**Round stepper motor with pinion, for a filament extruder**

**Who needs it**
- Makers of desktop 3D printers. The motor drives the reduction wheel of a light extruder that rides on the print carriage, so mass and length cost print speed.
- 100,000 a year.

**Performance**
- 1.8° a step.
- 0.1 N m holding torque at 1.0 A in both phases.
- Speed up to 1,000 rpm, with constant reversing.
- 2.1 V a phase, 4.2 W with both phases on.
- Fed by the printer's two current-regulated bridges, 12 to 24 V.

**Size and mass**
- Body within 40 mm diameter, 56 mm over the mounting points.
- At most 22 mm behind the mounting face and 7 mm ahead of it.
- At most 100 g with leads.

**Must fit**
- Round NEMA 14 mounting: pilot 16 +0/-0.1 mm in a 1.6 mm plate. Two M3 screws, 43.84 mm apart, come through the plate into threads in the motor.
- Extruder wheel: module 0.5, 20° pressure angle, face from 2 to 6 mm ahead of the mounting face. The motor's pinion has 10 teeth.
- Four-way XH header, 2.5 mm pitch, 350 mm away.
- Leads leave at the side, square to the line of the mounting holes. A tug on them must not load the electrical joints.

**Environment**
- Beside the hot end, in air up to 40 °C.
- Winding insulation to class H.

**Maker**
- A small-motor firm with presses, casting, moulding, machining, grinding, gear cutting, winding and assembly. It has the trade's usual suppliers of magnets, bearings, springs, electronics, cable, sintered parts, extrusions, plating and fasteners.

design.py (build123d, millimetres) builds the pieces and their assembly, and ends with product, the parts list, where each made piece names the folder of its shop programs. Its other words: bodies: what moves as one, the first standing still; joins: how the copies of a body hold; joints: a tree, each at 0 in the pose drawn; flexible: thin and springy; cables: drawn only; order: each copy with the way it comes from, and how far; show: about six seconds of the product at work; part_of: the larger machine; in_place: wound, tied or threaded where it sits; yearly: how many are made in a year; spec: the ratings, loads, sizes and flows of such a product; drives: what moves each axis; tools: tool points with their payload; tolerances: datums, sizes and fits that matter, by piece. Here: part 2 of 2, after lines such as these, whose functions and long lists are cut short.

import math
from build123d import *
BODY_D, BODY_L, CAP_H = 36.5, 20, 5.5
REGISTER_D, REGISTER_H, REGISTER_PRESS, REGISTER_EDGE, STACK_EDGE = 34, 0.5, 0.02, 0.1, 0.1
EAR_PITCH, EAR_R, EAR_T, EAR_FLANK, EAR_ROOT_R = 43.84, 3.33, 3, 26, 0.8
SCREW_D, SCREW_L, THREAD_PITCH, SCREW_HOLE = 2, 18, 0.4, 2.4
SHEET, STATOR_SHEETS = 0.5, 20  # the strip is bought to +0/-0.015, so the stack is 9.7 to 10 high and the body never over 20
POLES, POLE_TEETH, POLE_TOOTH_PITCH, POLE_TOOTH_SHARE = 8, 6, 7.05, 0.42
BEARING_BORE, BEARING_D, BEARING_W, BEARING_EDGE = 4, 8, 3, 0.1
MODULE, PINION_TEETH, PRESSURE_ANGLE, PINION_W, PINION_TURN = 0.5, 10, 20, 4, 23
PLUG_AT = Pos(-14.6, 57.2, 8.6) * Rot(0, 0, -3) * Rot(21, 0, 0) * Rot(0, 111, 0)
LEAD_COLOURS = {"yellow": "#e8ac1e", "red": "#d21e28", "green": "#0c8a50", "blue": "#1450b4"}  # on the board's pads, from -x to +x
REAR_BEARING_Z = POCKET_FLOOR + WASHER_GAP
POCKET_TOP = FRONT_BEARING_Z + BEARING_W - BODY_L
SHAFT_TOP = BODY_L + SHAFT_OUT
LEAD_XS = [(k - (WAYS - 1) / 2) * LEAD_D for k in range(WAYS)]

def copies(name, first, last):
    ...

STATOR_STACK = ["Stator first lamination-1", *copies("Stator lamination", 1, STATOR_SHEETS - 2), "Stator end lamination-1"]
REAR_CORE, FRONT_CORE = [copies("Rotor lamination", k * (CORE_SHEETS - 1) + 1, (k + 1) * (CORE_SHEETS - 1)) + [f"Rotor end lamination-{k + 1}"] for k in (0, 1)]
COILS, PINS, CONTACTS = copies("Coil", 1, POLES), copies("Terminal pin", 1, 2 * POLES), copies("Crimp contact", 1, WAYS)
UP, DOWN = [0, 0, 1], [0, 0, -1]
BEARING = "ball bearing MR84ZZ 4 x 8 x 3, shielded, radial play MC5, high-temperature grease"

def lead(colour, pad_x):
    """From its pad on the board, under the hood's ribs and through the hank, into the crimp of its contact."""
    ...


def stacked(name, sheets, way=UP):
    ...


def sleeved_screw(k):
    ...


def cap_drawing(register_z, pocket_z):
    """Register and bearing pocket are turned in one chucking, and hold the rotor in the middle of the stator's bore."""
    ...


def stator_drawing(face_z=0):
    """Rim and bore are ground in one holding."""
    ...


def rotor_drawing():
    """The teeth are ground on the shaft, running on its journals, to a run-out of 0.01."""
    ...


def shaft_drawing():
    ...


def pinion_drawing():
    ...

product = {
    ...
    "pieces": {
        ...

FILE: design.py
        "Shaft": {"folder": "shaft", "material": "stainless steel 303", "finish": "stainless steel"},  # non-magnetic, cold-drawn to 500 MPa yield
        "Pinion": {"folder": "pinion", "material": "alloy steel 42CrMo4", "finish": "blackened steel"},  # cut from bar that is sold hardened and tempered, 36 to 40 HRC
        "Slot insulator": {"folder": "slot_insulator", "material": "PPS-GF40", "finish": "#e8e0cc plastic"},
        "Terminal insulator": {"folder": "terminal_insulator", "material": "PPS-GF40", "finish": "#e8e0cc plastic"},
        "Connection board": {"folder": "connection_board", "material": "polyimide PCB clad with copper", "finish": "green plastic"},  # glass-reinforced laminate, rated for 180 °C
        "Insulating film": {"folder": "insulating_film", "material": "polyimide", "finish": "#c98a2b plastic"},
        "Coil": {"bought": "enamelled copper magnet wire 0.25, class H, 1.4 m, needle-wound on its pole in 40 turns, 0.49 V 1 A 0.49 W", "material": "copper", "finish": "copper", "grams": 0.62},
        "Terminal pin": {"bought": "bobbin terminal pin 0.5 x 2.5, knurled shank, tinned, 3 A", "material": "phosphor bronze", "finish": "tin", "grams": 0.005},
        "Rotor magnet": {"bought": "NdFeB ring magnet N35EH 20 x 5.9 x 1, axial, supplied unmagnetised", "finish": "nickel", "grams": 2.2},
        "Bearing inner ring": {"bought": BEARING, "material": "bearing steel 100Cr6", "finish": "steel", "grams": 0.2},
        "Bearing outer ring": {"bought": BEARING, "material": "bearing steel 100Cr6", "finish": "steel", "grams": 0.4},
        "Wave washer": {"bought": "crest-to-crest wave washer 6.2 x 7.8 x 0.1, three turns of three waves, free height 1.25, 3 N at 0.8", "material": "spring steel", "finish": "blackened steel", "flexible": True},
        "Screw": {"bought": "pan head screw JIS B 1111 M2x18, cross recess, blue zinc, with thread-locking patch", "material": "cold-heading steel C10C", "finish": "zinc steel",
                  "threads": [{"male": True, "d": SCREW_D, "pitch": THREAD_PITCH, "from": [0, 0, 0], "to": [0, 0, -SCREW_L]}]},
        "Slot liner": {"bought": "aramid slot insulation paper 0.2, class H, 11.2 wide, cut and creased by the inserter", "finish": "#f0ead8 plastic", "grams": 0.04},
        "Screw sleeve": {"bought": "PTFE heat-shrink tube, wall 0.1, shrinks to 2 or less, 14 long", "material": "PTFE", "finish": "white plastic", "grams": 0.02},
        "Plug housing": {"bought": "plug housing JST XHP-4, 2.5 pitch, 3 A", "material": "PA6", "finish": "white plastic"},
        "Crimp contact": {"bought": "crimp contact JST SXH-001T-P0.6, 3 A", "material": "phosphor bronze", "finish": "tin", "grams": 0.06},
    },
    "tolerances": {
        "Rear cap": cap_drawing(CAP_H - REGISTER_H / 2, REAR_BEARING_Z + BEARING_W / 2),
        "Front cap": cap_drawing(REGISTER_H / 2 - CAP_H, POCKET_TOP - BEARING_W / 2),
        "Stator first lamination": stator_drawing(),
        "Stator lamination": stator_drawing(),
        "Stator end lamination": stator_drawing(SHEET),
        "Rotor lamination": rotor_drawing(),
        "Rotor end lamination": rotor_drawing(),
        "Shaft": shaft_drawing(),
        "Pinion": pinion_drawing(),
    },
    "bodies": {
        "stator": ["Rear cap-1", "Front cap-1"],
        "rotor": ["Shaft-1", "Pinion-1", "Rotor magnet-1", *REAR_CORE, *FRONT_CORE, *copies("Bearing inner ring", 1, 2)],
    },
    "joins": [
        *[[a, b, "press"] for stack in (STATOR_STACK, REAR_CORE, FRONT_CORE) for a, b in zip(stack, stack[1:])],
        *[[piece, "Shaft-1", "press"] for piece in (*REAR_CORE[1:], *FRONT_CORE[1:], *copies("Bearing inner ring", 1, 2), "Pinion-1")],
        ["Rotor magnet-1", REAR_CORE[0], "glue"],  # heat-cured epoxy, class H
        ["Rear cap-1", STATOR_STACK[0], "press"],
        ["Front cap-1", STATOR_STACK[-1], "press"],
        *[[pin, "Terminal insulator-1", "press"] for pin in PINS],
        *[[pin, other, "solder"] for k, pin in enumerate(PINS) for other in (COILS[k // 2], "Connection board-1")],
        ["Insulating film-1", "Rear cap-1", "glue"],
        *[[f"Screw sleeve-{k}", f"Screw-{k}", "press"] for k in (1, 2)],
        *[[contact, "Plug housing-1", "snap"] for contact in CONTACTS],
    ],
    "joints": [{"name": "rotor", "type": "hinge", "on": "stator", "moves": "rotor", "at": [0, 0, BODY_L], "axis": UP}],
    # A stepper is rated by its holding torque, and has no higher peak; it runs with about 0.07 N m, and less toward 1,000 rpm
    "drives": [{"joint": "rotor", "by": ["Stator lamination-5", "Rotor lamination-5"], "rated": 0.1, "peak": 0.1, "speed": 6000, "brake": False}],
    # It carries nothing: its load is the torque and the tooth force under "loads".
    "tools": [{"on": "Pinion-1", "at": [0, 0, SHAFT_TOP - PINION_W / 2], "payload_kg": 0}],
    # Supply: the printer's two H-bridges, 12 to 24 V, each chopped to 1.0 A (2.1 V across a phase of four coils in series, 4.2 W in all); leads and contacts bear 3 A.
    # Phase A: way 1, yellow, coils 3, 5, 7, 1, green, way 2. Phase B: way 4, blue, coils 2, 8, 6, 4, red, way 3. The board joins the coils.
    # There is no brake, encoder, sensor or stop button: the printer stops the motor by disabling its bridges.
    "cables": [lead(colour, x) for colour, x in zip(LEAD_COLOURS, LEAD_XS)],
    "order": [
        stacked("front core", FRONT_CORE),
        stacked("rear core", REAR_CORE, DOWN),
        # The magnet is still dead while the rotor is pressed, ground, washed and fitted. It is magnetised in the closed motor.
        {"group": "rotor", "steps": [
            {"put": ["Shaft-1"]},
            {"put": ["@rear core"], "from": DOWN, "travel": 10},
            {"put": ["Rotor magnet-1"], "from": UP, "travel": 18},
            {"put": ["@front core"], "from": UP, "travel": 17},
            {"put": ["Bearing inner ring-1", "Bearing outer ring-1"], "from": DOWN, "travel": 5},
            {"put": ["Bearing inner ring-2", "Bearing outer ring-2"], "from": UP, "travel": 10},
        ]},
        stacked("stack", STATOR_STACK),
        {"group": "pinned insulator", "steps": [{"put": ["Terminal insulator-1"]}, {"put": PINS, "from": DOWN, "travel": 4}]},
        {"group": "wound stator", "steps": [
            {"put": ["@stack"]},
            {"put": copies("Slot liner", 1, POLES), "from": UP, "travel": 13},
            {"put": ["@pinned insulator"], "from": DOWN, "travel": 7},
            {"put": ["Slot insulator-1"], "from": UP, "travel": 7},
            {"put": COILS, "in_place": "wound"},
            # The wraps are tinned first. The board comes with its leads soldered in, and the pins are soldered from behind.
            {"put": ["Connection board-1"], "from": DOWN, "travel": 4},
        ]},
        sleeved_screw(1),
        sleeved_screw(2),
        {"put": ["Rear cap-1"]},
        {"put": ["Insulating film-1"], "from": UP, "travel": 7},
        {"put": ["Wave washer-1"], "from": UP, "travel": 7},
        {"put": ["@wound stator"], "from": UP, "travel": 8},
        {"put": ["@rotor"], "from": UP, "travel": 20},
        {"put": ["Front cap-1"], "from": UP, "travel": 14},
        {"put": ["@sleeved screw 1"], "from": UP, "travel": 28},
        {"put": ["@sleeved screw 2"], "from": UP, "travel": 28},
        {"put": ["Pinion-1"], "from": UP, "travel": 6},
        {"put": ["Plug housing-1"], "from": UP, "travel": 30},
        {"put": CONTACTS, "from": list(Plane(PLUG_AT).z_dir), "travel": 8},
    ],
    "show": [{"move": {"rotor": 360}, "seconds": 2.5, "steady": True}, {"move": {"rotor": 180}, "seconds": 0.6},
             {"move": {"rotor": 360}, "seconds": 0.6}, {"move": {"rotor": 720}, "seconds": 2.5, "steady": True}],
    "part_of": "filament extruder of a 3D printer",
    "spec": {"grams": 85, "size": [None, None, SHAFT_TOP], "volts": 2.1, "watts": 4.2, "mates": [["Front cap-1", "M3"], ["Front cap-1", f"PCD {EAR_PITCH}"]],
             "loads": [{"joint": "rotor", "newton_metres": 0.1}, {"on": "Pinion-1", "newtons": 43, "way": [1, 0, 0], "at": [0, 0, SHAFT_TOP - PINION_W / 2]}]},
}
